**Kick-off: walking, barking plush puppy**

Our brand needs a soft puppy for the gift season that a child of three or more can take for a walk. We own the design and a contract maker builds it, so the work must suit a line we don't run ourselves.

**What it does**
- The child holds a paw-shaped control. While one button is held, the dog walks, nods, wags and barks; let go, it stops. A second button only barks.
- Buttons need less than 5 N. The control works at least 600 mm from the dog.
- It covers a metre of hard floor within 25 s.

**Limits**
- Standing dog, without control: 300 mm high, 320 long, 160 wide at most. With cells, 650 g at most.
- 4.5 V from household cells that a parent can change; 1.2 W while walking; four hours' walking per set.

**Rough play**
- Children hold a leg while it walks. Nothing may burn out or strip.
- A paw takes 50 N sideways.
- The tail gets grabbed and bent by 60 degrees, and must spring back.
- Anything that ties the control to the dog takes a 50 N tug.
- EN 71-1 and EN 62115 apply. No finger may reach the works, and eyes and trim must stay on.

**Business**
- 100,000 a year. It sells at about $30, so at most $9 from the factory, without cells.
- The maker is a toy factory that moulds small plastic parts and sews plush. It has no two-colour moulding and no unscrewing cores. Assembly is by hand, with screwdrivers and small presses.

The designer's answer:

**1. What the legs must carry**
The estimated mass is 540 g, or 5.3 N. A crank that lifts this by a 4 mm throw needs 5.3 × 0.004 = 0.021 N m. With friction, head and tail I allow 0.05 N m at the crank. The rough cases are a held leg, 50 N across a paw and a bent tail.

**2. Feet that really step**
- If all four legs only rocked on fixed hips, each foot would trace the same arc both ways and the dog would scuff on the spot.
- So each front leg hangs on a crank pin, and its slot slides on a post 22 mm above the crank axis. The foot rises 8 mm and strokes 2 × 4 × 107/22 = 39 mm.
- Cranking the rear legs too would take a second driven shaft. They swing on fixed posts instead; a side bar from the same crank pin works a 20 mm lever. Their stroke is 2 × 4 × 85/20 = 34 mm, so feet skid about 5 mm a step. I accept that.
- The two pins stand half a turn apart, so diagonal legs move together. The soles are rockers with a 17 mm tread.

**3. One motor for everything**
- Separate motors for head and tail would add two motors and their drivers. The $9 aim rules them out.
- A 130 size motor drives through 3 × 3 × 3.8 × 2.8 = 96 to 1. At 0.05 N m and an assumed 66 % efficiency it gives 0.05/(96 × 0.66) = 0.79 mN m. At 4.6 mN m/A plus 0.08 A idle, that is 0.25 A. Behind 6.2 ohm the crank then turns at about 64 rpm.
- Across the dog, the motor would fill 36.5 of the 41 mm between the gearbox walls and leave 2 mm a side for brush tags and fuse. It lies fore and aft, and a crown gear turns the drive.
- The first three stages are module 0.5. The last is 0.8, because its wheel sits on the clutch, whose fits add play, and deeper teeth stay in mesh.

**4. When a child holds a leg**
- The motor could stall at 0.19 N m at the crank. Relying on a fuse alone would stop play each time, so a clutch slips first.
- Eighteen 36 degree face teeth at 4.75 mm mean radius are pressed by 22 N as they ride over. They slip at about 0.10 to 0.15 N m, depending on grease.
- The spring pushes between two clips on the shaft, so its thrust never rubs on the housing.
- At slip in mid stroke a side bar sees 0.15/0.004 = 38 N. It is a channel, estimated to buckle at 280 N, which the crank reaches only in the last 8 degrees, with 0.04 mm of travel left.
- On weak cells the motor can stall before the clutch slips, at a current too low to be sure of tripping its fuse. So ten times a second the chip is to rest the motor for 2 ms and read the voltage on its minus lead: what the cells give, less what the turning motor makes. Walking leaves 0.25 × 6.2 = 1.6 V there, a stall the cells' full voltage. After more than 2.2 V for 2 s out of 8, the chip keeps the motor off for 8 s and until the next press. A slipping clutch can load the motor to 0.6 A, which leaves 0.6 × 6.2 = 3.7 V, so a leg held for more than 2 s can stop the walk on new cells too. Neither the sensing line nor this routine is in the model yet; both must be added before release.

**5. Nod and wag from the same shaft**
- The clutch ring's rim drives an idler and the head shaft. A 3 mm throw on a 22 mm lever nods the head 8 degrees each way, and the clutch guards this path too.
- An eccentric with 2.5 mm throw pushes a rod to a 7.3 mm lever: 20 degrees of wag each way.
- A stiff tail pulled with 20 N, 79 mm above the gearbox, would put 1.6 N m into a 6 mm nylon spindle: about 75 MPa, too much. A coil of 1.5 mm wire joins spindle and tail instead. At 275 N mm a radian, 60 degrees takes only 0.29 N m at the coil, and with the pull square to the tail about 0.4 N m where the spindle leaves the gearbox.

**6. Soft outside, closed inside**
- ABS torso shells, 1.4 mm thick, lie just under the plush and end 81 mm above the floor, clear of the swinging legs. Two PP halves form the skull.
- A screwed frame pinches the belly cloth against the battery tray's flange, so only frame, lid, switch and the tray's pad round the switch show.
- Eyes and nose have barbed stems in 15 mm lock washers behind the cloth; glue alone would depend on the worker.

**7. Cells, cord and buttons**
- Four hours at 0.25 A take 1.0 Ah. AAA cells hold about that and leave no margin; AA cells hold about twice as much. Three lie lengthwise in the belly under a screwed lid.
- Radio would need a transmitter, a receiver and cells in the control. A two-core cord needs none of them, and doubles as the leash.
- The small push switches carry 50 mA at most, so they only signal a chip in the dog, which switches the motor.
- A 0.9 A resettable fuse guards the cells and a 0.3 A one the motor. The three plugs have two, three and four pins, so none fits another's socket.

**8. Materials and tools for 100,000 a year**
- Housings, legs and control are moulded ABS, with walls mostly 1.2 to 1.6 mm (3 mm in the legs) and draft. Gears, cranks and links are acetal, which runs greased on steel and on ABS posts.
- With no unscrewing cores, 2.6 mm screws form their own threads in plain pilots.
- Crank and head shaft are alike: each is a 3 mm hexagon of headed steel, hardened to 38 HRC because clip grooves thin it to 2.3 mm.
- One-colour moulding makes the teal toes separate pieces.

**Making**
- Mould: gearbox, shells, skull, legs, tray, lid, frame, control, gears and links.
- Head and harden the shafts; head the studs; coil the springs; stamp the contacts.
- Cut and sew the plush; mould the strain reliefs round the cord.
- Buy: motor, switches, speaker, fuses, pins, clips, washers and screws.

**Assembly**
1. Fit contacts, fuse and switch to the tray.
2. Lay motor, shafts, gears, clutch, tail drive, neck rocker, speaker, cord and tray in the right gearbox half. Press the leads into their combs, grease, and close.
3. Press on the second crank disc, half a turn from the first.
4. Add legs, side bars and head link; check the gait.
5. Plug in the board, close the torso shells and run it bare.
6. Pad tail and legs, put on the body's skin and close its seam round the cord.
7. Slip on the closed collar, screw on the skull, pad the muzzle and sew on the face.
8. Screw on the belly frame, fit cells and lid, build the control on the cord's end, and test.

For service, a parent opens only the lid. To reach the plugs, the factory opens the collar and the hand-closed seam, peels the glued skin back, and takes off the left shell.

**Check against the brief**
- Size: met; 250 high, about 270 long, 140 wide over the ears, against 300, 320 and 160.
- Mass: met by estimate, 540 g against 650 g; to be weighed.
- 4.5 V: met, by three 1.5 V cells. 1.2 W: to be tested; the motor takes 4.5 × 0.25 = 1.1 W, and the bark comes on top. Under 0.08 W is left for it, so its average draw must be worked out and its pulses cut to fit. Four hours: met by calculation, 1.0 Ah of about 2 Ah, with alkaline cells.
- Pace: to be tested. By the rear legs' shorter stroke it is 2 × 34 mm × 64/min = 73 mm/s, or 14 s a metre.
- Control functions: provided; the bark is still to be heard from the chip. Button force: to be tested. Reach: met, about 0.7 m of free cord against 600 mm.
- Held leg: to be tested. On cells down to 3.6 V the motor stalls at about 0.15 N m, so the clutch may not slip first. It then draws 3.6/6.2 = 0.58 A, just under the fuse's 0.6 A trip rating. With neither guard sure to act, the motor could overheat inside the plush, so the chip must cut it off. Once the sensing is added, it will read 3.6 V against its limit of 2.2 V. On new cells a stall heats the 4.7 ohm winding with 0.73² × 4.7 = 2.5 W, but for no more than 2 s in 8. With the other 6 s just under the limit, at 2.2/6.2 = 0.35 A and 0.6 W, the average is (2 × 2.5 + 6 × 0.6)/8 = 1.1 W. Cells below 2.2 V never reach the limit, but they drive no more than that 0.35 A. Walking makes 0.3 W. The test must show that the motor stays cool enough in the plush. Stripping: at 0.15 N m the last pinion's teeth see 0.15/0.0112 = 13 N, or 13/(4 × 0.8 × 0.2) = 20 MPa; acetal yields at about 60 MPa.
- 50 N across a paw: to be tested. At a front leg's pin hole, 50 × 85 mm over about 200 mm³ is 21 MPa in plain bending; a rear leg is about the same. With twist I estimate 28 MPa. Pushed outward, a front paw also pulls at the crank's pressed hub with 50 × 107/22 = 243 N; whether the hub holds has to be calculated.
- Tail: to be tested; at 60 degrees the spring wire sees about 870 MPa, and the grooved end of the nylon spindle about 40 MPa.
- Cord tug, EN 71-1 and EN 62115, including finger access and trim: to be tested.
- $9: not costed; the maker has yet to price it. One motor, the wired control and shared shafts, cranks and bars serve it; 40 screws work against it.
- Volume: hard moulds and headed parts suit it.

**Weak spots still open**
- The clutch can't help a leg forced to the end of its stroke. At a rear paw, 33 N becomes 33 × 85/20 = 140 N in the bar, 7.6 mm outside the wall: about 890 MPa at the shaft's groove. Much more bends it, so the shaft must become thicker at its grooves.
- With play and moulding scatter, I estimate only 0.8 mm between shells and rear legs. Check it on the first mouldings, and relieve the shells if they rub.

design.py (build123d, millimetres) builds the pieces and their assembly, and ends with product, the parts list, where each made piece names the folder of its shop programs. Its other words: bodies: what moves as one, the first standing still; joins: how the copies of a body hold; joints: a tree, each at 0 in the pose drawn; stops: copies that meet at the end of a range; loops: pins that close a linkage; couples: gears, screws, belts and cables; cables: drawn only; order: each copy with the way it comes from, and how far; show: about six seconds of the product at work; beside: lies by the product; slings: cloth or cord fast to two bodies; yearly: how many are made in a year; spec: the ratings, loads, sizes and flows of such a product; drives: what moves each axis; balances: it walks, flies, swims or balances. Part 1 of 3:

FILE: design.py
import math
from functools import cache
from itertools import accumulate

from build123d import *


# The dog's pieces are drawn in side view: X to the nose, Y up from the floor, Z out of its right flank.
SIDE = Rot(90, 0, 0)
RIGHT, LEFT = 1, -1
SIDES = (RIGHT, LEFT)

# ---- Mouldings and screws
WALL, RIB, DRAFT, LEAST_DRAFT, SHUT_OFF = 1.6, 1.2, 0.7, 0.55, 3.2
RUN, END_PLAY, GRIP, KEY_GRIP, KNURL_GRIP = 0.2, 0.3, 0.08, 0.05, 0.02
SCREW_D, PILOT_D, CLEAR_D, PILOT_DEPTH = 2.6, 2.1, 2.9, 7.2
BOSS_D, WELL_D, WELL_BORE, REGISTER = 6, 8.8, 5.6, 1.2


def polar(at, radius, angle):
    return (at[0] + radius * math.cos(math.radians(angle)), at[1] + radius * math.sin(math.radians(angle)))


def bearing(a, b):
    return math.degrees(math.atan2(b[1] - a[1], b[0] - a[0]))


def elbow(a, from_a, b, from_b, hand):
    """The point so far from a and from b, left (1) or right (-1) of the line a to b."""
    span = math.dist(a, b)
    return polar(a, from_a, bearing(a, b) + hand * math.degrees(math.acos((from_a ** 2 + span ** 2 - from_b ** 2) / (2 * from_a * span))))


# A row is one cross section: its two ends in side view, half width, fullness, taper toward one end, and the Z of its middle.
CLOTH, SEAM_LEAN = 1.0, 0.03


def upright(x, low, high, half, full=2.0, egg=0.0):
    return (x, high, x, low, half, full, egg, 0)


def level(height, back, front, half, mid, full=2.0):
    return (front, height, back, height, half, full, 0, mid)


def slanted(a, b, half, mid=0, full=2.0):
    return (*a, *b, half, full, 0, mid)


TORSO = [upright(-143, 118, 118, 0, 2.3), upright(-140, 87, 146, 22, 2.5), upright(-131, 69, 162, 38, 2.6), upright(-114, 58, 168, 48, 2.65),
         upright(-92, 52, 173, 51, 2.7), upright(-70, 50, 174, 52, 2.7, -0.04), upright(-53, 50, 168, 52, 2.7, -0.06), upright(-36, 51, 153, 52, 2.7, -0.06),
         upright(-14, 52, 146, 52, 2.7, -0.04), upright(10, 56, 142, 50, 2.7), upright(31, 65, 136, 45, 2.6, 0.05), upright(48, 80, 129, 35, 2.4, 0.1),
         upright(61, 98, 124, 20, 2.2, 0.1), upright(66, 114, 114, 0)]
HEAD = [upright(-35, 187, 187, 0), upright(-32, 173, 202, 15), upright(-22, 165, 220, 30, 2.1), upright(-5, 155, 237, 42, 2.2, -0.04),
        upright(14, 148, 247, 49, 2.3, -0.08), upright(35, 143, 250, 50, 2.3, -0.1), upright(52, 142, 244, 48, 2.3, -0.13), upright(63, 144, 238, 43, 2.3, -0.19),
        upright(72, 141, 231, 36, 2.2, -0.28), upright(79, 138, 222, 31, 2.2, -0.22), upright(86, 141, 216, 29, 2.3, -0.06), upright(95, 148, 212, 28, 2.3),
        upright(104, 156, 204, 25, 2.3), upright(112, 167, 195, 17, 2.2), upright(116, 182, 182, 0)]
TAIL = [slanted((-138, 124), (-122, 126), 8), slanted((-149, 144), (-114, 146), 16), slanted((-152, 164), (-111, 162), 19), slanted((-149, 185), (-106, 171), 20),
        slanted((-139, 203), (-99, 175), 21), slanted((-124, 215), (-91, 180), 22), slanted((-111, 224), (-84, 189), 21), slanted((-97, 228), (-80, 204), 15),
        slanted((-84, 220), (-84, 220), 0)]
EAR = [level(243, 22, 36, 4, 18), level(234, 12, 43, 7, 31), level(218, 6, 49, 8, 44), level(199, 3, 57, 8, 53), level(178, 1, 62, 8, 57), level(155, 0, 63, 8, 60),
       level(135, 0, 61, 8, 62), level(121, 7, 55, 7, 63), level(113, 20, 46, 4, 63), level(111, 34, 34, 0, 63)]
SOLE_LENGTH, SOLE_WIDTH, SOLE_HEEL, SOLE_TOE = 56, 46, 3.5, 7.5
# The tread on which a sole rocks
TREAD_LENGTH, TREAD_WIDTH, TREAD_X, TRACK = 17, 39, -3, 40
# Seams: the top of the ear's lining, the girth behind the shoulder, the flat of the belly, and the line of the mouth
LINING_TOP, CHEST_SEAM, BELLY_Y = 222, -42, 58
MOUTH = [(125, 181), (110, 172), (96, 163), (84, 150), (78, 125), (125, 125)]
SOLE_SLOPE = math.degrees(math.atan2(SOLE_TOE - SOLE_HEEL, SOLE_LENGTH))
SOLE_MIDDLE = (1, (SOLE_HEEL + SOLE_TOE) / 2)
PAW_RIM = slanted(*(polar(polar(SOLE_MIDDLE, CLOTH / 2, 90), end * SOLE_LENGTH / 2, SOLE_SLOPE) for end in SIDES), SOLE_WIDTH / 2, TRACK)
# Sleeves in mid stride, with X from the middle of the foot; cloth below one height goes with the leg, above the other it stays with the torso
FRONT_SLEEVE = [PAW_RIM, slanted((33, 15), (-30, 11), 24, 40, 2.1), slanted((32, 25), (-32, 22), 24, 39, 2.1), slanted((23, 36), (-33, 34), 23, 38, 2.1),
                level(47, -33, 20, 20, 39, 2.1), level(62, -33, 22, 19, 39, 2.2), level(80, -34, 23, 22, 35, 2.2), level(100, -39, 22, 25, 31, 2.3),
                level(118, -40, 16, 24, 27, 2.3), level(132, -32, 4, 16, 21, 2.2)]
REAR_SLEEVE = [PAW_RIM, slanted((35, 15), (-33, 9), 25, 41, 2.1), slanted((34, 26), (-36, 22), 25, 41, 2.1), slanted((22, 39), (-36, 37), 23, 41, 2.1),
               level(53, -36, 22, 21, 42, 2.3), level(70, -35, 20, 21, 41, 2.3), level(88, -29, 21, 24, 35, 2.2), level(108, -29, 25, 27, 30, 2.3),
               level(130, -26, 27, 27, 24, 2.3), level(148, -16, 20, 18, 17, 2.2)]
PAW_FILLING = [level(9, -24, 26, 19, 0), level(18, -27, 28, 20, 0), level(30, -27, 21, 19, 0), level(40, -25, 16, 18, 0)]
THIGH_FILLING = [level(41, -15, 15, 14, 14), level(50, -17, 17, 18, 14), level(58, -17, 17, 17, 14), level(66, -13, 13, 13, 14)]
SLEEVE_CARRIED, SLEEVE_STILL = 30, BELLY_Y
# The short inner panels of both front sleeves reach the lowest step; on a lifted foot the spare cloth puffs inward by so much at each row
SLEEVE_SLACK = (0, 7, 8, -2, 1, 0, 0, 0, 0, 0)
# The shells lie close under the cloth; the muzzle is soft ahead of the skull, and the tail's root is left slack
SHELL_GAP, MUZZLE_X, TAIL_FREE = CLOTH + 0.1, 96, 8

# ---- Eyes and nose; stems and lock washers
EYE_AT, EYE_D, EYE_HIGH = (69, 203), 15, 4.5
NOSE_AT, NOSE_SIZE, SUNK, NOSE_SUNK = (108, 200), (15, 17, 7.5), CLOTH / 2, 0.3
# A washer is as large as an eye, and pinches the cloth against its rim
STEM_D, STEM_NECK, LOCK_D, LOCK_THICK, LOCK_SLOT = 5, 4, EYE_D, 6, 1.1
LOCK_Z = -CLOTH - 0.1
BARB_Z = SUNK + LOCK_Z - LOCK_THICK - RUN
NECK_Z, STEM_TIP = BARB_Z + 2, BARB_Z - 2

# ---- Collar, round an oval of two half rounds; its place is the middle of its lower edge
COLLAR_AT, COLLAR_SLOPE = (17, 138), 16
COLLAR_WIDTH, COLLAR_THICK = 18, 1.0
NECK_RADIUS, NECK_STRAIGHT = 37, 22
COLLAR = Pos(*COLLAR_AT) * Rot(0, 0, -COLLAR_SLOPE) * Rot(-90, 0, 0)
COLLAR_RADIUS = NECK_RADIUS + 0.3
# The cord rises from behind the collar, left of the nape, by a gap in the neck's upper seam: along the collar, and up from its lower edge
CORD_EXIT = (-41, 17)
BUCKLE_ANGLE, BUCKLE_WIRE, BUCKLE_WIDE, BUCKLE_BEND = 224, 2.5, 9, 3
FOLD_RADIUS, FOLD_LENGTH = 1.35, 6
LAP_SWELL, LAP_SLACK, LAP_END, TIP_LENGTH, TIP_ROUND = 2.4, 2.4, 232, 13, 8
STUD_ANGLES, STUD_D, STUD_HIGH, STUD_SHANK, STUD_TAIL = (-48, 0, 48), 7, 1.6, 3, (4.5, 0.6)
# Each stud is riveted over an ISO 7089 M3 washer behind the strap
STUD_WASHER = (3.2, 7, 0.5)
STUD_GRIP = COLLAR_THICK + STUD_WASHER[2]

# ---- Leg linkage
CRANK, HIP = (0, 89), (-106, 85.05)
THROW, CRANK_ANGLE = 4, 260
LEG_LENGTH, GUIDE_RISE, HIP_LEVER, BAR_LENGTH = 85, 22, 20, 107.2
GUIDE = (CRANK[0] - 0.7, CRANK[1] + GUIDE_RISE)
FRONT_FOOT_AHEAD, REAR_FOOT_AHEAD = 8, 3
POST_D, SHOULDER_D, EYE_RING = 5, 8.6, 10.5
CASE_HALF, DISC_THICK, LEG_THICK, LINK_THICK = 22, 2.7, 3, 2.6
DISC_Z = CASE_HALF + END_PLAY
SHOULDER_Z = DISC_Z + DISC_THICK
LEG_Z = SHOULDER_Z + END_PLAY / 2
BAR_Z = LEG_Z + LEG_THICK + END_PLAY / 2
SHORT_POST_Z, LONG_POST_Z = BAR_Z, BAR_Z + LINK_THICK + END_PLAY
LEG_WIDE, SHIN_WIDE, LEG_TOP_WIDE, LEG_RIM, RIM_DEEP, PIVOT_DEEP, KNEE, THIGH, HAUNCH = 19, 14, 13, 3, 12, 17, 50, 66, 76
FOOT_WIDE, FOOT_HIGH, FOOT_DEEP, HIP_PAD = 24, 8, 26, 23
# A side bar is a channel, which buckles at 280 N; the clutch lets go at 38 N in mid stroke
BAR_WIDE, BAR_HIGH, BAR_RIM = 11.4, 6.5, 1.4
# The shaft is hardened and tempered. Its hexagon keys what it carries; its round ends hold the pressed hubs by a diamond knurl
SHAFT_AF, SHAFT_LENGTH, SHAFT_END_D, SHAFT_END, HEX_PLAY = 3, 48, 2.8, 3, 0.1
JOURNAL_D, JOURNAL_Z = 8, 17.5
# Four grooves for DIN 6799 E-clips, alike about the shaft's middle, by their outer flanks
CLIP_D, CLIP_OUTER, CLIP_THICK, GROOVE_WIDE, CLIP_Z, SEAT_CLIP_Z = 2.3, 6, 0.6, 0.65, 1.95, 17.2


def crank_pin(side):
    return polar(CRANK, side * THROW, CRANK_ANGLE)


def lever_pin(side):
    return elbow(HIP, HIP_LEVER, crank_pin(side), BAR_LENGTH, 1)


def leg_place(front, side):
    pivot, above = (crank_pin(side), GUIDE) if front else (HIP, lever_pin(side))
    return Pos(*pivot) * Rot(0, 0, bearing(pivot, above) - 90)


def foot_place(front, side):
    return leg_place(front, side) * Pos(FRONT_FOOT_AHEAD if front else REAR_FOOT_AHEAD, -LEG_LENGTH)


# ---- Reduction gearing, 96 to 1 in four stages, the last with coarser teeth; backlash is in modules
MODULE, OUTPUT_MODULE, SHIFT, BACKLASH = 0.5, 0.8, 0.3, 0.2
PINION_TEETH, WHEEL_TEETH, THIRD_TEETH, OUTPUT_TEETH = 10, 30, 38, 28
STAGE, TRAIN_ANGLE = WHEEL_TEETH / PINION_TEETH, 145
CENTRES = [module * (PINION_TEETH + teeth) / 2 for module, teeth in ((OUTPUT_MODULE, OUTPUT_TEETH), (MODULE, THIRD_TEETH), (MODULE, WHEEL_TEETH))]
THIRD, SECOND, CROWN = (polar(CRANK, far, TRAIN_ANGLE) for far in accumulate(CENTRES))
WHEEL_FACE, PINION_FACE, OUTPUT_FACE = 3.5, 4.4, 4
PIN_D, PIN_LENGTH, PIN_Z, PIN_BORE, PIN_BOSS_D = 2, 30, -13.5, 2.15, 4.6
MOTOR_Z, MOTOR_X, MOTOR_PINION_FACE = 12, CROWN[0] - 14.8, 5
MOTOR_D, MOTOR_FLATS, MOTOR_LENGTH, MOTOR_NOSE, MOTOR_TAIL, MOTOR_SHAFT = 20, 15, 25, (6, 1.6), (10, 2), (2, 9.5)
CROWN_RING, CROWN_TIP, CROWN_ROOT, CROWN_THICK, CROWN_HUB = (7.3, 8.5), 2.25, 3.3, 2, 4.4
CROWN_Z = MOTOR_Z - CROWN_ROOT - CROWN_THICK
SECOND_Z = CROWN_Z - END_PLAY
THIRD_Z = SECOND_Z - WHEEL_FACE - END_PLAY
OUTPUT_Z = THIRD_Z - WHEEL_FACE - END_PLAY
PIN_BOSS_Z, CROWN_FLOAT = 13, 0.05

# ---- Slip clutch: its spring presses with 18 N, and with 22 N as the greased 36 degree teeth ride over at 0.10 to 0.15 N m
RATCHET_TEETH, RATCHET_RING, RATCHET_HIGH = 18, (4.2, 5.3), 0.6
BUSH_D, BUSH_FLANGE, BUSH_Z = 7.4, (9.6, 1.8), OUTPUT_Z - 0.1
SLEEVE_D, SLEEVE_LENGTH, SPLINES, SPLINE_WIDE = 5.4, 10, 4, 1.8
RING_TEETH, IDLER_TEETH, RING_FACE, SPRING_SEAT = 24, 36, 4, 3
RING_Z = OUTPUT_Z - OUTPUT_FACE - RATCHET_HIGH
# The spring stands on an ISO 7089 M4 washer and a clip, so that its push stays within the shaft
SEAT_WASHER = (4.3, 9, 0.8)
SPRING_Z = CLIP_THICK + SEAT_WASHER[2] - SEAT_CLIP_Z
CLUTCH_SPRING = {"wire": 0.9, "outer": 7.5, "active_coils": 3, "free_length": 9.3, "fitted_length": round(RING_Z - SPRING_SEAT - SPRING_Z, 2)}

# ---- Head drive
HEAD_SHAFT, HEAD_THROW, HEAD_LINK, NECK_LEVER = (21, 110), 3, 46, 22
NECK = (32, CRANK[1] + 70)
IDLER = elbow(CRANK, MODULE * (RING_TEETH + IDLER_TEETH) / 2, HEAD_SHAFT, MODULE * (RING_TEETH + IDLER_TEETH) / 2, -1)
HEAD_JOURNAL_D, NECK_PIN, ROCKER_THICK, ROCKER_HUB, MAST_WIDE = 6, (3, 40), 2.5, 15, 13
HEAD_LINK_Z = BAR_Z - 1
HEAD_POST_Z = HEAD_LINK_Z + LINK_THICK + END_PLAY
SKULL_SCREWS, SKULL_SEAT = [(12, 208), (44, 208)], 9
# The mast is a truss, against a twist of the head: its chords' joints from the neck pin, and its ribs' thickness and half depth
MAST_FRONT, MAST_REAR, MAST_RIB = [(2.6, 0), (4.4, 15), (8, 31)], [(-12, 0.5), (-14.4, 15), (-17, 31)], (1.8, 12)


def meshed(angle, teeth, at, mate_teeth, mate_at):
    """The turn of a gear whose gap meets the tooth of one that stands at that angle."""
    line = bearing(at, mate_at)
    return (line + 180 + 180 / mate_teeth - (angle - line) * teeth / mate_teeth) % (360 / mate_teeth)


THIRD_ANGLE = meshed(CRANK_ANGLE, OUTPUT_TEETH, CRANK, PINION_TEETH, THIRD)
SECOND_ANGLE = meshed(THIRD_ANGLE, THIRD_TEETH, THIRD, PINION_TEETH, SECOND)
CROWN_ANGLE = meshed(SECOND_ANGLE, WHEEL_TEETH, SECOND, PINION_TEETH, CROWN)
MOTOR_ANGLE = 180 / PINION_TEETH - STAGE * CROWN_ANGLE
IDLER_ANGLE = meshed(CRANK_ANGLE, RING_TEETH, CRANK, IDLER_TEETH, IDLER)
HEAD_ANGLE = meshed(IDLER_ANGLE, IDLER_TEETH, IDLER, RING_TEETH, HEAD_SHAFT)
HEAD_PIN = polar(HEAD_SHAFT, HEAD_THROW, HEAD_ANGLE)
ROCKER_PIN = elbow(NECK, NECK_LEVER, HEAD_PIN, HEAD_LINK, -1)
NOD_ENDS = [bearing(NECK, elbow(NECK, NECK_LEVER, HEAD_SHAFT, HEAD_LINK + way * HEAD_THROW, -1)) % 360 - way for way in (1, -1)]

# ---- Tail drive
TAIL_X, TAIL_THROW, TAIL_ARM, CAM_D = -123.5, 2.5, 7.3, 10.6
ROD_Z, ROD_THICK, ROD_HIGH, FORK_BAR, FORK_RISE, ROD_GUIDES = 8, 4, 6, 3, 4.5, (HIP[0], -24)
SPINDLE_D, SPINDLE_AF, KNUCKLE_D, LEVER_HUB_D, LEVER_PIN_D = 6, 4, 4, 8.4, 4.8
BLADE_WIDE, BLADE_THICK = 8, 3
# A coil between spindle and blade lets a hand bend the tail, and passes the wag with 275 N mm a radian; it is a stalk, so it has no preload
TAIL_SPRING = {"wire": 1.5, "outer": 9, "active_coils": 12, "free_length": 26, "fitted_length": 26}
TAIL_SPRING_Y, STUB_LENGTH, STUB_RINGS, GLUE_GAP = 148, 7, 3, 0.1
TAIL_SPINE = [(TAIL_X, TAIL_SPRING_Y + TAIL_SPRING["fitted_length"] + BLADE_WIDE / 2 + 0.4), (-117, 193), (-101, 205)]

# ---- Battery tray for three AA cells (IEC R6), with Z up from the lid's outer face
CELL_D, CELL_LENGTH, CELL_PITCH = 14.3, 50.3, 14.8
CONTACT_THICK, CONTACT_HIGH, CONTACT_WIDE, CONTACT_SLOT, CONTACT_PLAY = 0.46, 13.4, 11.6, 0.55, 0.8
# Every plate's tag passes through the tray's floor and is folded flat on its back: its width and reach, the fold's radius, and the hole for a lead
TAG, TAG_FOLD, TAG_HOLE, TAG_HOLE_Z = (3.4, 5), 0.5, 1.2, 3.2
# The lips stand 0.9 before the plates: a cell's pip, 1 high at least, reaches past them, and a reversed cell doesn't
LIP_DEEP, LIP_OVER = 1.35, 0.8
BARB = [(0, 1.5), (0.47, 3), (0.47, 5.5), (0, 5.7)]
CELL_SPRING = {"wire": 0.5, "outer": 4.8, "active_coils": 4, "free_length": 8, "fitted_length": 5}
BAY_LENGTH, BAY_WIDTH, BAY_DEPTH = CELL_LENGTH + CELL_SPRING["fitted_length"] + 2 * CONTACT_THICK, 3 * CELL_PITCH + 0.4, 15
TRAY_X, TRAY_Y, TRAY_HIGH = -55.5, BELLY_Y - WALL, BAY_DEPTH + 2 * WALL
TRAY = Pos(TRAY_X, TRAY_Y) * Rot(-90, 0, 0)
TRAY_END, NOSE_LENGTH, NOSE_WIDTH = BAY_LENGTH / 2 + WALL + 0.2, 16.5, 30
TONGUE_Z, TONGUE_THICK, TONGUE_LENGTH, TONGUE_SPAN = 13, 2, 2.6, (4, 13)
LID_SCREW, LID_LUG, LID_TAB = (TRAY_END + 4.3, -6.5), 9, (6, 2.4, 1.2)
# Lid and switch show through the belly; a frame round them, on six countersunk screws, pinches the cloth against the tray's flange
HATCH, HATCH_NOSE = (BAY_LENGTH + 2, BAY_WIDTH + 2), (TRAY_END + NOSE_LENGTH - 0.8, NOSE_WIDTH - 2)
FLANGE_Z, FRAME_WIDE, FRAME_PEG, FRAME_LUG, FRAME_BOSS_Z, SUNK_HEAD = WALL + 0.8 * CLOTH, 5, 4.8, 7.6, 9, 4.9
FRAME_SCREWS = [(x, side * y) for x, y in ((-35, 18), (3, 29), (36, 20)) for side in SIDES]
# A keeper washer on its neck holds the lid's screw in the lid
LID_SCREW_LENGTH, LID_SCREW_NECK, KEEPER = 10, (2, 3.5), (4.8, 0.5)
# Miniature panel slide switch (half inch case, 4.7 pin pitch), screwed by its ears across the tray
SWITCH_AT, SWITCH_Z, SWITCH_SIZE, SWITCH_TRAVEL, KNOB, KNOB_LENGTH = (TRAY_END + 11.2, 0), 7.7, (12.7, 6.6, 6.4), 2.4, 3.9, 8
SWITCH_EARS, SWITCH_HOLES, SWITCH_SCREW, SWITCH_PITCH = (23, 0.4), (-9.5, 9.5), (2, 5), 4.7
CELL_Z = WALL + BAY_DEPTH - CELL_D / 2

# ---- Gearbox halves
CASE_FRONT, CASE_BACK, CASE_BOTTOM, CASE_TOP, TOWER_BACK, TOWER_TOP = 42, -132, 66, 126, 2, 171
ARCH = (TRAY_X - TRAY_END - 0.3, TRAY_X + TRAY_END + NOSE_LENGTH + 0.3, TRAY_Y + TRAY_HIGH + 0.2)
CASE_OUTLINE = [(CASE_FRONT, 90), (CASE_FRONT, TOWER_TOP), (TOWER_BACK, TOWER_TOP), (TOWER_BACK, 134), (TOWER_BACK - 8, CASE_TOP), (CASE_BACK, CASE_TOP),
                (CASE_BACK, 80), (-118, 80), (-110, CASE_BOTTOM), (ARCH[0], CASE_BOTTOM), (ARCH[0], ARCH[2]), (ARCH[1], ARCH[2]), (ARCH[1], CASE_BOTTOM), (20, CASE_BOTTOM)]
CASE_SCREWS = [(-114, 116), (22, 140), (-96, 74.5), (16, 77), (-8, 116)]
SHELL_SCREWS, SHELL_SEAT = [(-85, 120), (33, 99)], CASE_HALF + 7
BOARD_AT, BOARD_SIZE, BOARD_Z, BOARD_THICK, BOARD_CORNER = (-80, 142), (36, 25), 34, 1.6, 1.5
BOARD_HOLES, BOARD_HOLE_D = [(-14, -8.5), (14, 8.5)], 2.9
SPEAKER_Y, SPEAKER_FRAME, SPEAKER_MAGNET = 108, (28, 2.2), (14, 2.8)
SPEAKER_X = CASE_FRONT - WALL - 0.2
SOUND_SLOTS = [SPEAKER_Y + 6 * k for k in (-1, 0, 1)]
CORD_D, CORD_INLET, WIRE_WAY = 3, (-68, CASE_TOP - WALL / 2), -86
# A duct on the floor keeps the battery leads from the drive. Beyond it the leads are pressed into combs in the right half, which the left half shuts
DUCT_END, DUCT_TOP, COMB_SLOT, COMB_DEEP = -12.3, 82.6, 1.6, 3.6
RISER_X, RISER_COMBS, SPEAKER_WAY, SPEAKER_COMBS = WIRE_WAY - 1.5 * COMB_SLOT, (DUCT_TOP, 97, 112), 123.1, (28, 8, -16, -36, -54)
# Radial resettable fuses: the disc, the legs' spacing, wire and lengths from its middle, and the crook in the longer leg
FUSE_DISC, FUSE_PITCH, FUSE_WIRE, FUSE_LEGS, FUSE_CROOK = (7.4, 3), 5, 0.5, (10, 7), 3.3
RELIEF_D, RELIEF_LENGTH, RELIEF_NECK, RELIEF_FLANGE, RELIEF_FLUTES = 10, 9, 6, (10, 2.4), 8
# The shells pinch a relief's neck on to the cord
RELIEF_SEAT = RELIEF_NECK - 0.5

# ---- Torso shells and skull
SHELL_WALL, SKIRT_Y, TAIL_GAP = 1.4, 81, (-131, -116, 150)
# The shells rise into the neck, round the head's link; the skull ends clear of them
GUARD_TOP, SKULL_CLEAR = COLLAR_WIDTH + 6, COLLAR_WIDTH + 13

# ---- Remote, with its origin in the middle of the loop on the seam, and +Y toward the cord
REMOTE_SEAM = 15
REMOTE = Pos(95, -94, REMOTE_SEAM) * Rot(0, 0, -11)
LOOP_D, LOOP_SIDE, LOOP_FRONT, LOOP_SPREAD, LOOP_END = 14, 30, 65, 15, 80
LOOP_PIVOT = (0, math.sqrt((LOOP_FRONT - LOOP_SIDE) ** 2 - LOOP_SPREAD ** 2))
LOOP_Y = LOOP_PIVOT[1] - LOOP_FRONT
# The paw's outline from its front: creases between the lobes, and how far each lobe bulges
PAW_CREASES, PAW_BULGES, PAW_HEEL = [(0, 8.5), (23.5, 16), (37, 42), (28, 61)], [4.6, 5, 2.4], 70
PAW_CENTRE, PAW_RADIUS, PAW_LEAN = (0, 39), 33, 13
PAW_TOP = [(0, 1), (6, 0.985), (11, 0.935), (15.5, 0.83), (18, 0.69)]
PAW_BOTTOM = [(0, 1), (6, 0.985), (10.5, 0.94), (13.5, 0.86), (REMOTE_SEAM, 0.74)]
TOES, TOE_D, TOE_SEAT, TOE_TOP = [(-25, 33.5), (-11.5, 19.5), (11.5, 19.5), (25, 33.5)], 16, 7, 22
PAD_OUTLINE = [(0, 28.5), (7, 32), (16, 41), (21, 50), (17.5, 58), (9, 61), (0, 58)]
PAD_CENTRE, PAD_RADIUS, PAD_FLANGE = (0, 47), 16, 13
PAD_LEVELS = [(PAD_FLANGE, 1), (18.5, 0.99), (20.5, 0.94), (21.6, 0.82), (22, 0.62)]
TRIGGER_SIZE, TRIGGER_EAR, TRIGGER_Y = (20, 6, 6.6), 2.4, LOOP_Y + 3.8
# Inside of the remote
REMOTE_SCREWS = [(-26.5, 48.5), (26.5, 48.5), *(polar(LOOP_PIVOT, LOOP_FRONT, a) for a in (-112, -68))]
KEY_BOARD, KEY_BOARD_Z, KEY_BOARD_HOLES = (32, 18), -2, [(-12, -4.5), (12, 4.5)]
KEY_SIZE, KEY_PLUNGER, KEY_TRAVEL, KEY_SOCKET = (6, 3.5), (3.5, 3.5), 0.3, 2
KEY_REACH = KEY_SIZE[1] + KEY_PLUNGER[1] - KEY_SOCKET
# Pad and trigger are captive behind the shell, with this much room, so that no tolerance holds a switch down
KEY_SLACK = 0.5
PAD_STOP = PAD_FLANGE + KEY_SLACK


# ---- Lofted bodies


def ways(rows):
    """Each row's step to the next, and the rate at which its sizes change. A row of no width is a round tip."""
    def behind(tip, row):
        return (*row[2:4], *row[:2], -row[4], *row[5:]) if tip[4] == 0 else tuple(2 * t - r for t, r in zip(tip, row))
    rows = [behind(rows[0], rows[1]), *rows, behind(rows[-1], rows[-2])]
    steps = [(math.dist(a[:2], b[:2]) + math.dist(a[2:4], b[2:4])) / 2 for a, b in zip(rows, rows[1:])]
    rates = [[(v - u) / h for u, v in zip(a, b)] for a, b, h in zip(rows, rows[1:], steps)]
    return steps[1:-1], [[(p * k + q * h) / (h + k) for p, q in zip(a, b)] for a, b, h, k in zip(rates, rates[1:], steps, steps[1:])]


def evened(rows, pitch=7):
    """Rows at even steps on smooth curves through the given ones; a tip is left a stitch wide."""
    steps, rates = ways(rows)
    marks = [0, *accumulate(steps)]
    first, last = 0.3 * (rows[0][4] == 0), marks[-1] - 0.3 * (rows[-1][4] == 0)
    count, out = max(round(marks[-1] / pitch), 4), []
    for i in range(count + 1):
        s = first + (last - first) * i / count
        k = min(sum(m <= s for m in marks), len(steps)) - 1
        t, h = (s - marks[k]) / steps[k], steps[k]
        out.append([(1 + 2 * t) * (1 - t) ** 2 * a + t * (1 - t) ** 2 * h * p + t * t * (3 - 2 * t) * b + t * t * (t - 1) * h * q
                    for a, b, p, q in zip(rows[k], rows[k + 1], rates[k], rates[k + 1])])
    return out


def inset(rows, depth):
    """The rows of the body that lies so much deeper."""
    rates, out = ways(rows)[1], []
    a, b = rows[len(rows) // 2], rates[len(rows) // 2]
    hand = math.copysign(depth, (a[2] - a[0]) * b[1] - (a[3] - a[1]) * b[0])
    for row, rate in zip(rows, rates):
        p, q = Vector(rate[1], -rate[0]).normalized() * hand, Vector(-rate[3], rate[2]).normalized() * hand
        along = math.hypot(rate[0] + rate[2], rate[1] + rate[3]) / 2
        half = row[4] and row[4] - depth * along / math.hypot(along, rate[4])
        out.append((row[0] + p.X, row[1] + p.Y, row[2] + q.X, row[3] + q.Y, half, *row[5:]))
    return out


def rib(row, side):
    """Half of a row's outline, from seam to seam."""
    ax, ay, bx, by, half, full, egg, mid = row
    centre, reach = Vector((ax + bx) / 2, (ay + by) / 2, mid), Vector((ax - bx) / 2, (ay - by) / 2)
    lean, points = SEAM_LEAN * half / reach.length, []
    for k in range(13):
        c, s = math.cos(k * math.pi / 12), math.sin(k * math.pi / 12)
        u, v = (w / (abs(c) ** full + abs(s) ** full) ** (1 / full) for w in (c, s))
        points.append(centre + reach * u * (1 - lean * v) + Vector(0, 0, side * half * v * (1 + egg * u)))
    ends = [(Vector(0, 0, way * side * half * (1 + way * egg)) - reach * lean) * (math.pi / 12) for way in (1, -1)]
    return Edge.make_spline(points, ends, parameters=list(range(13)), scale=False)


def flank(rows, side):
    """The surface of one side of a body."""
    return Shell.make_loft([Wire([rib(row, side)]) for row in evened(rows)]).face()


def body(rows):
    return Solid.make_loft([Wire([rib(row, RIGHT), rib(row, LEFT)]) for row in evened(rows)])


def half_body(rows, side, past):
    """One side of a body, reaching so far past its middle plane."""
    wires = []
    for row in evened(rows):
        edge = rib((*row[:4], row[4] + past * min(row[4] / 10, 1), *row[5:7], -side * past), side)
        wires.append(Wire([edge, Edge.make_line(edge @ 1, edge @ 0)]))
    return Solid.make_loft(wires)


def trimmed(surface, *others):
    """The largest stretch of a surface that lies outside the other bodies."""
    for other in others:
        surface = max((surface - other).faces(), key=lambda face: face.area)
    return surface


def cloth(surface, side):
    """A plush panel behind its outer surface, which looks toward that side."""
    outward = surface.normal_at(0.5, 0.5).Z * side > 0
    with BuildPart() as panel:
        add(Solid.thicken(surface, -CLOTH if outward else CLOTH))
    return panel.part


# ---- Moulding features along Z; sizes hold at the tip or floor


def taper(root, tip, draft):
    return abs(root - tip) * math.tan(math.radians(draft))


def cone(at, d, root, tip, draft=DRAFT):
    base = Plane((*at, tip), x_dir=(1, 0, 0), z_dir=(0, 0, root - tip))
    return Solid.make_cone(d / 2, d / 2 + taper(root, tip, draft), abs(root - tip), base) if draft else Solid.make_cylinder(d / 2, abs(root - tip), base)


def slab(xs, ys, root, tip, draft=DRAFT):
    (x0, x1), (y0, y1) = sorted(xs), sorted(ys)
    more, base = taper(root, tip, draft), Plane((x0, y1 if root > tip else y0, tip), x_dir=(1, 0, 0), z_dir=(0, tip - root, 0))
    return Solid.make_wedge(x1 - x0, abs(root - tip), y1 - y0, -more, -more, x1 - x0 + more, y1 - y0 + more, base)


def about(middle, size):
    return (middle - size / 2, middle + size / 2)


def peg(at, d, root, tip, draft=DRAFT):
    add(cone(at, d, root, tip, draft))


def bore(at, d, mouth, floor, draft=0.0, lead=0.0):
    add(cone(at, d, mouth, floor, draft), mode=Mode.SUBTRACT)
    if lead:
        add(cone(at, d - 0.2, mouth, mouth + math.copysign(lead + 0.1, floor - mouth), 45), mode=Mode.SUBTRACT)


def pilot(at, mouth, way, depth=PILOT_DEPTH):
    bore(at, PILOT_D + 0.05 - 2 * taper(0, depth, LEAST_DRAFT), mouth, mouth + way * depth, LEAST_DRAFT, lead=0.3)


def cored_boss(at, d, outside, tip, depth):
    """A boss on a wall, cored from the outside as far as the hole in its tip allows."""
    way = math.copysign(1, outside - tip)
    peg(at, d, outside - way * WALL / 2, tip)
    if abs(outside - tip) > depth + 2 * WALL + 1:
        bore(at, d - 2 * RIB, outside, tip + way * (depth + WALL), DRAFT)


def well_room(at, side, mouth, seat):
    return cone(at, WELL_BORE, mouth, seat + side * WALL)


def well(at, side, mouth, seat, within, play=0.1):
    """A hollow boss for a screw's head; its tip takes the mating boss."""
    add(cone(at, WELL_D, mouth, seat - side * REGISTER) & within)
    add(well_room(at, side, mouth, seat), mode=Mode.SUBTRACT)
    bore(at, BOSS_D + play, seat - side * REGISTER, seat, DRAFT, lead=0.3)
    bore(at, CLEAR_D, seat, seat + side * WALL)


def link_post(at, root, tip):
    peg(at, POST_D, root, tip, 0)
    pilot(at, tip, math.copysign(1, root - tip))


def hex_bore(across, mouth, floor, turn=0):
    with BuildSketch(Plane.XY.offset(mouth)) as flats:
        RegularPolygon(across / 2, 6, major_radius=False, rotation=turn)
    extrude(flats.sketch, floor - mouth, mode=Mode.SUBTRACT)
    add(cone((0, 0), across - 0.2, mouth, mouth + math.copysign(0.45, floor - mouth), 45), mode=Mode.SUBTRACT)


def turned(profile):
    """A round piece from its half section, as (radius, Z) corners."""
    with BuildPart() as piece:
        with BuildSketch(Plane.XZ):
            Polygon(*profile, align=None)
        revolve(axis=Axis.Z)
    return piece.part


def mirrored(shape, plane=Plane.XY):
    with BuildPart() as piece:
        add(shape.mirror(plane))
    return piece.part


# ---- Plush skin


def handed(rows, side):
    return [(*row[:7], side * row[7]) for row in rows]


def under_belly():
    return slab((-160, 100), (0, BELLY_Y), -80, 80, 0)


@cache
def torso_form():
    return body(TORSO) - under_belly()


@cache
def head_form(grown=0.0):
    return body(inset(HEAD, -grown) if grown else HEAD)


@cache
def tail_form():
    return body(TAIL)


def neck_rows():
    reach = NECK_RADIUS + NECK_STRAIGHT / 2
    ends = [[tuple((COLLAR * Pos(x, 0, z)).position)[:2] for x in (reach - STUD_WASHER[2], -reach)] for z in (-16, 8, 36)]
    return [slanted(a, b, NECK_RADIUS, 0, 2.2) for a, b in ends]


@cache
def neck_form():
    return body(neck_rows())


def sleeve_rows(front, side):
    """A leg's sleeve as it hangs: its foot goes with the leg, its top stays with the torso."""
    still, out = Pos(CRANK[0] + FRONT_FOOT_AHEAD if front else HIP[0] + REAR_FOOT_AHEAD, 0), []
    lifted = front * (crank_pin(side)[1] - CRANK[1] + THROW) / (2 * THROW)
    for (*ends, half, full, egg, mid), slack in zip(FRONT_SLEEVE if front else REAR_SLEEVE, SLEEVE_SLACK):
        share, puff = min(max((SLEEVE_STILL - ends[1]) / (SLEEVE_STILL - SLEEVE_CARRIED), 0), 1), lifted * slack
        a, b = ((foot_place(front, side) * Pos(*p)).position * share + (still * Pos(*p)).position * (1 - share) for p in (ends[:2], ends[2:]))
        out.append((a.X + puff / 2, a.Y, b.X - puff, b.Y, half + puff / 2, full, egg, side * (mid - puff / 2)))
    return out


@cache
def sleeve_form(front, side):
    return body(sleeve_rows(front, side))


@cache
def on_head(at, side):
    point, normal = flank(HEAD, side).find_intersection_points(Axis((*at, 0), (0, 0, side)))[0]
    return Plane(point, z_dir=normal * math.copysign(1, normal.Z * side)).location


def eye_place(side):
    return on_head(EYE_AT, side)


@cache
def nose_place():
    seam = max((e for e in flank(HEAD, RIGHT).edges()), key=lambda e: e.bounding_box().max.Y)
    point = seam.closest_points(NOSE_AT)[0]
    along = seam.tangent_at(point)
    along *= math.copysign(1, along.X)
    return Plane(point, x_dir=along, z_dir=(-along.Y, along.X, 0)).offset(-NOSE_SUNK).location


def piercing(place, d):
    return place * Solid.make_cylinder(d / 2, 20, Plane.XY.offset(-10))


def by_collar(shape):
    """From along the collar and up from its edge, into the side view."""
    return Pos(*COLLAR_AT) * Rot(0, 0, -COLLAR_SLOPE) * shape


def body_panel(side):
    ahead = slab((CHEST_SEAM, 100), (0, 200), -80, 80, 0)
    return cloth(trimmed(flank(TORSO, side), ahead, tail_form(), sleeve_form(False, side), under_belly()), side)


def chest_panel(side):
    behind = slab((-160, CHEST_SEAM), (0, 200), -80, 80, 0)
    return cloth(trimmed(flank(TORSO, side), behind, neck_form(), sleeve_form(True, side), under_belly()), side)


def jaw():
    """What lies under the line of the mouth."""
    line = [(x, y, -60) for x, y in MOUTH]
    return Solid.extrude(Face(Wire([Edge.make_spline(line[:-1]), *Wire.make_polygon([*line[-2:], line[0]], close=False).edges()])), (0, 0, 120))


def chin_panel(side):
    return cloth((flank(HEAD, side) & jaw()).face(), side)


def neck_panel(side):
    gap = by_collar(slab(about(CORD_EXIT[0], CORD_D + 1), (CORD_EXIT[1] - CORD_D, 40), -60, -5, 0))
    return cloth(trimmed(flank(neck_rows(), side), torso_form(), head_form(), *[gap] * (side == LEFT)), side)


def head_panel(side):
    holes = [piercing(eye_place(side), STEM_D + 0.3), piercing(nose_place(), STEM_D + 0.3)]
    return cloth(trimmed(flank(HEAD, side), neck_form(), jaw(), *holes), side)


def tail_panel(side):
    return cloth(trimmed(flank(TAIL, side), torso_form()), side)


def ear_panel(side, face):
    root = [head_form(0.7 * CLOTH)] if face == side else [slab((-50, 100), (LINING_TOP, 260), -80, 80, 0), head_form(0.1 * CLOTH)]
    return cloth(trimmed(flank(handed(EAR, side), face), *root), face)


def sleeve_panel(front, side, face):
    return cloth(trimmed(flank(sleeve_rows(front, side), face), torso_form()), face)


def make_belly_panel():
    """Flat, in the battery tray's frame; the belly frame's pegs pass through it"""
    flat = (TRAY * Pos(0, 0, WALL) * Rectangle(200, 120) & body(TORSO)).face()
    flat = TRAY.inverse() * trimmed(flat, *(sleeve_form(*leg_) for leg_ in LEGS))
    opening = hatch(0.1)
    with BuildPart() as panel:
        extrude(flat, CLOTH, dir=(0, 0, 1))
        extrude(opening, 2 * WALL, mode=Mode.SUBTRACT)
        add(slab((0, -HATCH[0] / 2 - LID_TAB[1] - RUN), about(0, CELL_PITCH + LID_TAB[0] + 2 * RUN), 0, 2 * WALL, 0), mode=Mode.SUBTRACT)
        for at in FRAME_SCREWS:
            bore(at, FRAME_PEG, 0, 2 * WALL)
    return panel.part


def make_body_panel_right():
    return body_panel(RIGHT)


def make_body_panel_left():
    return body_panel(LEFT)


def make_chest_panel_right():
    return chest_panel(RIGHT)


def make_chest_panel_left():
    return chest_panel(LEFT)


def make_chin_panel_right():
    return chin_panel(RIGHT)


def make_chin_panel_left():
    return chin_panel(LEFT)


def make_neck_panel_right():
    return neck_panel(RIGHT)


def make_neck_panel_left():
    return neck_panel(LEFT)


def make_head_panel_right():
    return head_panel(RIGHT)


def make_head_panel_left():
    return head_panel(LEFT)


def make_tail_panel_right():
    return tail_panel(RIGHT)


def make_tail_panel_left():
    return tail_panel(LEFT)


def make_ear_outer_right():
    return ear_panel(RIGHT, RIGHT)


def make_ear_outer_left():
    return ear_panel(LEFT, LEFT)


def make_ear_lining_right():
    return ear_panel(RIGHT, LEFT)


def make_ear_lining_left():
    return ear_panel(LEFT, RIGHT)


def make_front_sleeve_outer_right():
    return sleeve_panel(True, RIGHT, RIGHT)


def make_front_sleeve_outer_left():
    return sleeve_panel(True, LEFT, LEFT)


def make_front_sleeve_inner_right():
    return sleeve_panel(True, RIGHT, LEFT)


def make_front_sleeve_inner_left():
    return sleeve_panel(True, LEFT, RIGHT)


def make_rear_sleeve_outer_right():
    return sleeve_panel(False, RIGHT, RIGHT)


def make_rear_sleeve_outer_left():
    return sleeve_panel(False, LEFT, LEFT)


def make_rear_sleeve_inner_right():
    return sleeve_panel(False, RIGHT, LEFT)


def make_rear_sleeve_inner_left():
    return sleeve_panel(False, LEFT, RIGHT)


def oval(plane, long, wide, full=2):
    corners = [polar((0, 0), 1, 15 * k) for k in range(24)]
    points = [Vector(long * c, wide * s) / 2 / (abs(c) ** full + abs(s) ** full) ** (1 / full) for c, s in corners]
    return plane * Wire([Edge.make_spline(points, periodic=True, parameters=list(range(25)))])


def sole_rim(rise, longer, wider):
    return oval(Plane((SOLE_MIDDLE[0], 0, SOLE_MIDDLE[1] + rise)).rotated((0, -SOLE_SLOPE, 0)), SOLE_LENGTH + longer, SOLE_WIDTH + wider)


def sole_dish(depth):
    """A rocker with a short, wide tread, or the room so deep inside it; Z is up."""
    tread = oval(Plane((TREAD_X, 0, depth)), TREAD_LENGTH - 0.3 * depth, TREAD_WIDTH - depth, 4)
    return Solid.make_loft([tread, *(sole_rim(rise, -0.3 * depth, -depth) for rise in (depth, depth + 0.8 * CLOTH))], ruled=True)


def make_sole():
    with BuildPart() as sole:
        add(sole_dish(0))
        add(sole_dish(CLOTH), mode=Mode.SUBTRACT)
    return sole.part


def wadding(rows, core):
    with BuildPart() as fibre:
        add(Solid.make_loft([Wire([rib(row, RIGHT), rib(row, LEFT)]) for row in rows]))
        add(core, mode=Mode.SUBTRACT)
    return fibre.part


def make_paw_filling():
    """Fibre pushed up round the foot"""
    return wadding(PAW_FILLING, slab((-FRONT_FOOT_AHEAD - SHIN_WIDE / 2, FOOT_WIDE / 2), (0, 60), TRACK - LEG_Z, LEG_Z - TRACK, 0))


def make_thigh_filling():
    """A pad of fibre on the rims of a leg, up to the torso's skirt"""
    with BuildPart() as bone:
        with BuildSketch(Plane.YZ):
            Polygon((2 * FOOT_HIGH, -RIM_DEEP), (LEG_LENGTH, -RIM_DEEP), (LEG_LENGTH, RIM_DEEP), (KNEE, RIM_DEEP), (2 * FOOT_HIGH, FOOT_DEEP), align=None)
        extrude(amount=FOOT_WIDE, both=True)
    return wadding(THIGH_FILLING, bone.part)


def make_muzzle_filling():
    """Fibre between the skull and the nose"""
    rows = [row for row in evened(inset(HEAD, CLOTH))[:-1] if row[0] > MUZZLE_X - 10]
    washer = [nose_place() * cone((0, 0), d, 5, LOCK_Z - deep, 0) for d, deep in ((LOCK_D, WALL), (STEM_D + 3, LOCK_THICK + 3))]
    return wadding(rows, [slab((0, MUZZLE_X), (100, 260), -60, 60, 0), *washer])


def make_tail_filling():
    """Fibre tucked round the tail's blade; it draws in toward the root, where the cloth has to twist"""
    rows = []
    for k, row in enumerate(evened(inset(TAIL, CLOTH))[8:-1]):
        free = TAIL_FREE * max(1 - k / 5, 0)
        rows.append((*row[:2], *polar(row[2:4], free, bearing(row[2:4], row[:2])), row[4] - free / 2, *row[5:]))
    return wadding(rows, tail_blade(30))


# ---- Eyes, nose and collar


def stem(root):
    """The half section of a barbed stem, from its point up to that height."""
    r, neck = STEM_D / 2, STEM_NECK / 2
    return [(0, STEM_TIP), (neck - 0.3, STEM_TIP), (r, BARB_Z - 0.6), (r, BARB_Z), (neck, BARB_Z), (neck, NECK_Z - 0.5), (r, NECK_Z), (r + taper(NECK_Z, root, LEAST_DRAFT), root)]


def make_eye():
    with BuildPart() as eye:
        with BuildSketch(Plane.XZ):
            with BuildLine():
                EllipticalCenterArc((0, 0), EYE_D / 2, EYE_HIGH, start_angle=0, arc_size=90)
                Polyline((0, EYE_HIGH), *stem(EYE_HIGH - 2.2), (EYE_D / 2 - 2.2, 1), (EYE_D / 2 - 2, 0), (EYE_D / 2, 0))
            make_face()
        revolve(axis=Axis.Z)
    return eye.part


def make_nose():
    long, wide, high = NOSE_SIZE
    with BuildPart() as nose:
        for mode, wall, levels in ((Mode.ADD, 0, (0, 0.4, 0.7, 0.9, 0.985)), (Mode.SUBTRACT, 2.2, (0, 0.4, 0.7, 0.9))):
            for level_ in levels:
                size = math.sqrt(1 - level_ ** 2) - 0.03 * level_
                with BuildSketch(Plane.XY.offset(level_ * (high - wall))):
                    Ellipse((long / 2 - wall) * size, (wide / 2 - wall) * size)
            loft(mode=mode)
        add(turned([*stem(high - 2), (0, high - 2)]))
        with Locations(*[(0.2 * long, side * 0.19 * wide, high - 0.3) for side in SIDES]):
            Sphere(1.9, mode=Mode.SUBTRACT)
    return nose.part


def lock_bore():
    """A stem's way through its washer, which narrows toward the fingers' tips."""
    mouth, waist, grip = STEM_D / 2 + 0.35, STEM_D / 2 + 0.1, STEM_NECK / 2 + 0.05
    return turned([(0, 0), (mouth + 0.3, 0), (mouth, -0.3), (waist, 1.6 - LOCK_THICK), (grip, 0.6 - LOCK_THICK), (grip, -LOCK_THICK), (0, -LOCK_THICK)])


def make_lock_washer():
    """Four fingers snap behind the stem's barb"""
    with BuildPart() as washer:
        peg((0, 0), LOCK_D, 0, -WALL, 0)
        peg((0, 0), STEM_D + 1.9, 0, -LOCK_THICK, 4)
        add(lock_bore(), mode=Mode.SUBTRACT)
        for sizes in ((LOCK_D, LOCK_SLOT), (LOCK_SLOT, LOCK_D)):
            add(slab(*(about(0, size) for size in sizes), -LOCK_THICK, -WALL, 2), mode=Mode.SUBTRACT)
    return washer.part


def collar_run():
    """The strap from its buckle fold to its tip, along its inner face: (flat length, bend, inner radius); a negative bend folds outward."""
    return [(FOLD_LENGTH, -180, FOLD_RADIUS), (1.5 * COLLAR_THICK, 270 - BUCKLE_ANGLE, COLLAR_RADIUS), (NECK_STRAIGHT, 180, COLLAR_RADIUS),
            (NECK_STRAIGHT + LAP_SLACK, LAP_END - 90, COLLAR_RADIUS + LAP_SWELL), (TIP_LENGTH, 0, 0)]

def collar_station(angle, radius, along=0.0, shift=(0, 0)):
    """A point by the rear half round, so far along the strap from that angle."""
    return polar(polar((shift[0] - NECK_STRAIGHT / 2, shift[1]), radius, angle), along, angle + 90)


FOLD_AT = collar_station(BUCKLE_ANGLE, COLLAR_RADIUS + COLLAR_THICK + FOLD_RADIUS, -1.5 * COLLAR_THICK)


def stud_place(angle):
    return Pos(NECK_STRAIGHT / 2, 0, COLLAR_WIDTH / 2) * Rot(0, 0, angle) * Pos(COLLAR_RADIUS + COLLAR_THICK, 0, 0) * Rot(0, 90, 0)


def collar_start():
    """Where the strap's folded end lies, on its centre line, and which way it runs."""
    return polar(polar(FOLD_AT, FOLD_RADIUS + COLLAR_THICK / 2, BUCKLE_ANGLE), FOLD_LENGTH, BUCKLE_ANGLE + 90), BUCKLE_ANGLE - 90


def make_collar():
    here, heading = collar_start()

    def faces(at, angle):
        return [polar(at, COLLAR_THICK / 2, angle + turn) for turn in (90, -90)]
    with BuildPart() as collar:
        with BuildSketch():
            with BuildLine():
                Line(*faces(here, heading))
                for flat, bend, radius in collar_run():
                    start, here = here, polar(here, flat, heading)
                    for a, b in zip(faces(start, heading), faces(here, heading)):
                        Line(a, b)
                    if bend:
                        inward, middle = math.copysign(90, bend), radius + COLLAR_THICK / 2
                        centre = polar(here, middle, heading + inward)
                        marks = [(polar(centre, middle, heading - inward + part * bend), heading + part * bend) for part in (0, 0.5, 1)]
                        for arc in zip(*(faces(*mark) for mark in marks)):
                            ThreePointArc(*arc)
                        here, heading = marks[-1]
                Line(*faces(here, heading))
            make_face()
        extrude(amount=COLLAR_WIDTH)
        fillet(collar.edges().filter_by(Plane.XY).filter_by(lambda e: math.dist(tuple(e.center())[:2], here) < 0.1), TIP_ROUND)
        with Locations(*[stud_place(angle) for angle in STUD_ANGLES]):
            Cylinder(STUD_SHANK / 2 + 0.05, 6, mode=Mode.SUBTRACT)
    return collar.part


BUCKLE_HIGH, BUCKLE_GAP = COLLAR_WIDTH + BUCKLE_WIRE + 1.6, 0.4


def buckle_place():
    lap = (-NECK_STRAIGHT / 2 - LAP_SLACK, -LAP_SWELL)
    bar = elbow(FOLD_AT, BUCKLE_WIDE, lap, COLLAR_RADIUS + LAP_SWELL + COLLAR_THICK + BUCKLE_WIRE / 2, 1)
    return Pos(*FOLD_AT, COLLAR_WIDTH / 2) * Rot(0, 0, bearing(FOLD_AT, bar)) * Rot(90, 0, 0)


def make_buckle():
    """A wire frame whose ends meet inside the strap's fold."""
    top = BUCKLE_HIGH / 2
    with BuildPart() as buckle:
        with BuildLine():
            FilletPolyline((0, BUCKLE_GAP / 2), (0, top), (BUCKLE_WIDE, top), (BUCKLE_WIDE, -top), (0, -top), (0, -BUCKLE_GAP / 2), radius=BUCKLE_BEND)
        with BuildSketch(Plane((0, BUCKLE_GAP / 2, 0), z_dir=(0, 1, 0))):
            Circle(BUCKLE_WIRE / 2)
        sweep()
    return buckle.part


STUD_HEAD = [(0, STUD_HIGH), (0.2 * STUD_D, 0.92 * STUD_HIGH), (0.38 * STUD_D, 0.65 * STUD_HIGH), (STUD_D / 2, 0.25 * STUD_HIGH), (STUD_D / 2, 0), (STUD_SHANK / 2, 0)]


def make_stud():
    tail_d, tail = STUD_TAIL
    return turned(STUD_HEAD + [(STUD_SHANK / 2, -STUD_GRIP), (tail_d / 2, -STUD_GRIP), (tail_d / 2, -STUD_GRIP - tail), (0, -STUD_GRIP - tail)])


# ---- Gears and clutch


def involute(angle):
    return math.tan(angle) - angle


def half_tooth(teeth, shift, radius, module=MODULE):
    """Half a tooth's thickness at that radius, as an angle; 20 degree involute."""
    pressure, base = math.radians(20), module * teeth / 2 * math.cos(math.radians(20))
    at_pitch = (math.pi / 2 + 2 * shift * math.tan(pressure) - BACKLASH / 2) / teeth
    return at_pitch + involute(pressure) - involute(math.acos(min(base / radius, 1)))


def teeth_of(teeth, shift, top, face, module=MODULE):
    """Spur teeth from Z = top downward, one of them on +X."""
    pitch = module * teeth / 2
    root, tip = pitch + module * (shift - 1.25), pitch + module * (shift + (0.9 if teeth < 12 else 1))
    start = max(root, pitch * math.cos(math.radians(20)))
    radii, step, edges = (start, (start + tip) / 2, tip), 360 / teeth, []
    for k in range(teeth):
        rising, falling = ([polar((0, 0), r, k * step + way * math.degrees(half_tooth(teeth, shift, r, module))) for r in radii] for way in (-1, 1))
        feet = [polar((0, 0), root, a) for a in (bearing((0, 0), rising[0]), bearing((0, 0), falling[0]), bearing((0, 0), rising[0]) + step)]
        edges += [Edge.make_three_point_arc(*rising), Edge.make_line(rising[2], falling[2]), Edge.make_three_point_arc(*falling), Edge.make_line(feet[1], feet[2])]
        if start > root:
            edges += [Edge.make_line(feet[0], rising[0]), Edge.make_line(falling[0], feet[1])]
    extrude(Pos(0, 0, top) * Face(Wire(edges)), face, dir=(0, 0, -1))


def web_recess(inner, outer, mouth, floor):
    add(cone((0, 0), 2 * outer, mouth, floor, 5).cut(cone((0, 0), 2 * inner, floor, mouth, 5)), mode=Mode.SUBTRACT)


def radial_teeth(count, sections, turn=0):
    """Face teeth, each lofted between outlines given as (radius, [(across, Z), ...])."""
    tooth = Solid.make_loft([Wire.make_polygon([(r, y, z) for y, z in outline]) for r, outline in sections], ruled=True)
    add([tooth.rotate(Axis.Z, turn + k * 360 / count) for k in range(count)])


def make_motor_pinion():
    with BuildPart() as gear:
        teeth_of(PINION_TEETH, SHIFT, 0, MOTOR_PINION_FACE)
        bore((0, 0), MOTOR_SHAFT[0] - KNURL_GRIP, -MOTOR_PINION_FACE, 0, lead=0.3)
    return gear.part


def crown_tooth(radius):
    """At each radius a crown tooth is the rack that rolls on the pinion there."""
    rolling = radius / STAGE
    slope = math.tan(math.acos(MODULE * PINION_TEETH / 2 * math.cos(math.radians(20)) / rolling))
    half = math.pi * radius / WHEEL_TEETH - rolling * half_tooth(PINION_TEETH, SHIFT, rolling) - BACKLASH * MODULE / 2
    tip, root = (half + (depth - rolling) * slope for depth in (CROWN_TIP, CROWN_ROOT))
    top = CROWN_THICK + CROWN_ROOT - CROWN_TIP
    return radius, [(-root, CROWN_THICK), (root, CROWN_THICK), (tip, top), (-tip, top)]


def make_crown_gear():
    with BuildPart() as gear:
        peg((0, 0), 2 * CROWN_RING[1] + 0.3, 0, CROWN_THICK, 0)
        radial_teeth(WHEEL_TEETH, [crown_tooth(r) for r in CROWN_RING])
        peg((0, 0), CROWN_HUB, 0, PIN_BOSS_Z - 2 * RUN - CROWN_Z)
        teeth_of(PINION_TEETH, SHIFT, 0, PINION_FACE)
        bore((0, 0), PIN_BORE, PIN_BOSS_Z - 2 * RUN - CROWN_Z, -PINION_FACE, lead=0.3)
    return gear.part


def compound_gear(teeth, recess, pinion_module):
    with BuildPart() as gear:
        teeth_of(teeth, -SHIFT, 0, WHEEL_FACE)
        web_recess(*recess, -WHEEL_FACE, -WALL)
        teeth_of(PINION_TEETH, SHIFT, -WHEEL_FACE, PINION_FACE, pinion_module)
        bore((0, 0), PIN_BORE, 0, -WHEEL_FACE - PINION_FACE, lead=0.3)
    return gear.part


def make_compound_gear():
    return compound_gear(WHEEL_TEETH, (3.4, 5.2), MODULE)


def make_third_gear():
    return compound_gear(THIRD_TEETH, (5.4, 7.2), OUTPUT_MODULE)


def ratchet(root, way, turn):
    def outline(r):
        half = r * math.tan(math.pi / RATCHET_TEETH) - 0.04
        return r, [(-half, root), (half, root), (0.06, root + way * (RATCHET_HIGH - 0.06)), (-0.06, root + way * (RATCHET_HIGH - 0.06))]
    radial_teeth(RATCHET_TEETH, [outline(r) for r in RATCHET_RING], turn)


def make_output_gear():
    with BuildPart() as gear:
        teeth_of(OUTPUT_TEETH, -SHIFT, 0, OUTPUT_FACE, OUTPUT_MODULE)
        web_recess(6.6, 8.4, 0, WALL - OUTPUT_FACE)
        ratchet(-OUTPUT_FACE, -1, 0)
        bore((0, 0), BUSH_FLANGE[0] + 2 * RUN, 0, -BUSH_FLANGE[1] - 0.1)
        bore((0, 0), BUSH_D + RUN / 2, -BUSH_FLANGE[1] - 0.1, -OUTPUT_FACE, lead=0.3)
    return gear.part


def splines(play, top, bottom):
    """The ribs on which the clutch ring slides, or with play their ways."""
    key = slab((0, (BUSH_D + play) / 2 - 0.15), about(0, SPLINE_WIDE + play), top, bottom, 0)
    return [key.rotate(Axis.Z, k * 360 / SPLINES) for k in range(SPLINES)]


def make_clutch_ring():
    """Slides on the bush's ribs; its rim drives the head's idler."""
    with BuildPart() as ring:
        teeth_of(RING_TEETH, 0, 0, RING_FACE)
        ratchet(0, 1, 180 / RATCHET_TEETH)
        bore((0, 0), SLEEVE_D + RUN, 0, -SPRING_SEAT, lead=0.3)
        add(splines(RUN, 0, -SPRING_SEAT), mode=Mode.SUBTRACT)
        bore((0, 0), CLUTCH_SPRING["outer"] + 2 * RUN, -RING_FACE, -SPRING_SEAT)
    return ring.part


def make_thrust_bush():
    """Keyed on the crankshaft, it carries the output gear and passes the spring's push to the clip in its pocket."""
    pocket, shoulder = -CLIP_Z - BUSH_Z, RING_Z + END_PLAY - BUSH_Z
    with BuildPart() as bush:
        peg((0, 0), BUSH_FLANGE[0], 0, -BUSH_FLANGE[1], 0)
        peg((0, 0), BUSH_D, 0, shoulder, 0)
        peg((0, 0), SLEEVE_D - 0.1, shoulder, -SLEEVE_LENGTH, LEAST_DRAFT)
        add(splines(0, shoulder, RING_Z - SPRING_SEAT + END_PLAY - BUSH_Z))
        bore((0, 0), CLIP_OUTER + 2 * RUN, 0, pocket)
        hex_bore(SHAFT_AF + HEX_PLAY, pocket, -SLEEVE_LENGTH)
    return bush.part


def coil(sizes):
    with BuildPart() as spring:
        peg((0, 0), sizes["outer"], 0, sizes["fitted_length"], 0)
        bore((0, 0), sizes["outer"] - 2 * sizes["wire"], 0, sizes["fitted_length"])
    return spring.part


def make_clutch_spring():
    return coil(CLUTCH_SPRING)


IDLER_FACE = RING_FACE + RUN


def make_idler():
    hub = PIN_BOSS_Z - RUN - RING_Z
    with BuildPart() as gear:
        teeth_of(IDLER_TEETH, 0, 0, IDLER_FACE)
        web_recess(2.6, 6.6, 0, WALL - IDLER_FACE)
        peg((0, 0), CROWN_HUB - 0.2, 0, hub)
        bore((0, 0), PIN_BORE, -IDLER_FACE, -IDLER_FACE + 6, lead=0.3)
        bore((0, 0), PIN_BORE + 0.05, hub, -IDLER_FACE + 6, 0.5)
    return gear.part


def shaft_seat(mouth, end):
    """A hub's bore: a hexagon, then a round for the shaft's knurled end."""
    step = end - math.copysign(SHAFT_END - RUN, end - mouth)
    hex_bore(SHAFT_AF - GRIP, mouth, step)
    bore((0, 0), SHAFT_END_D - GRIP, step, end)
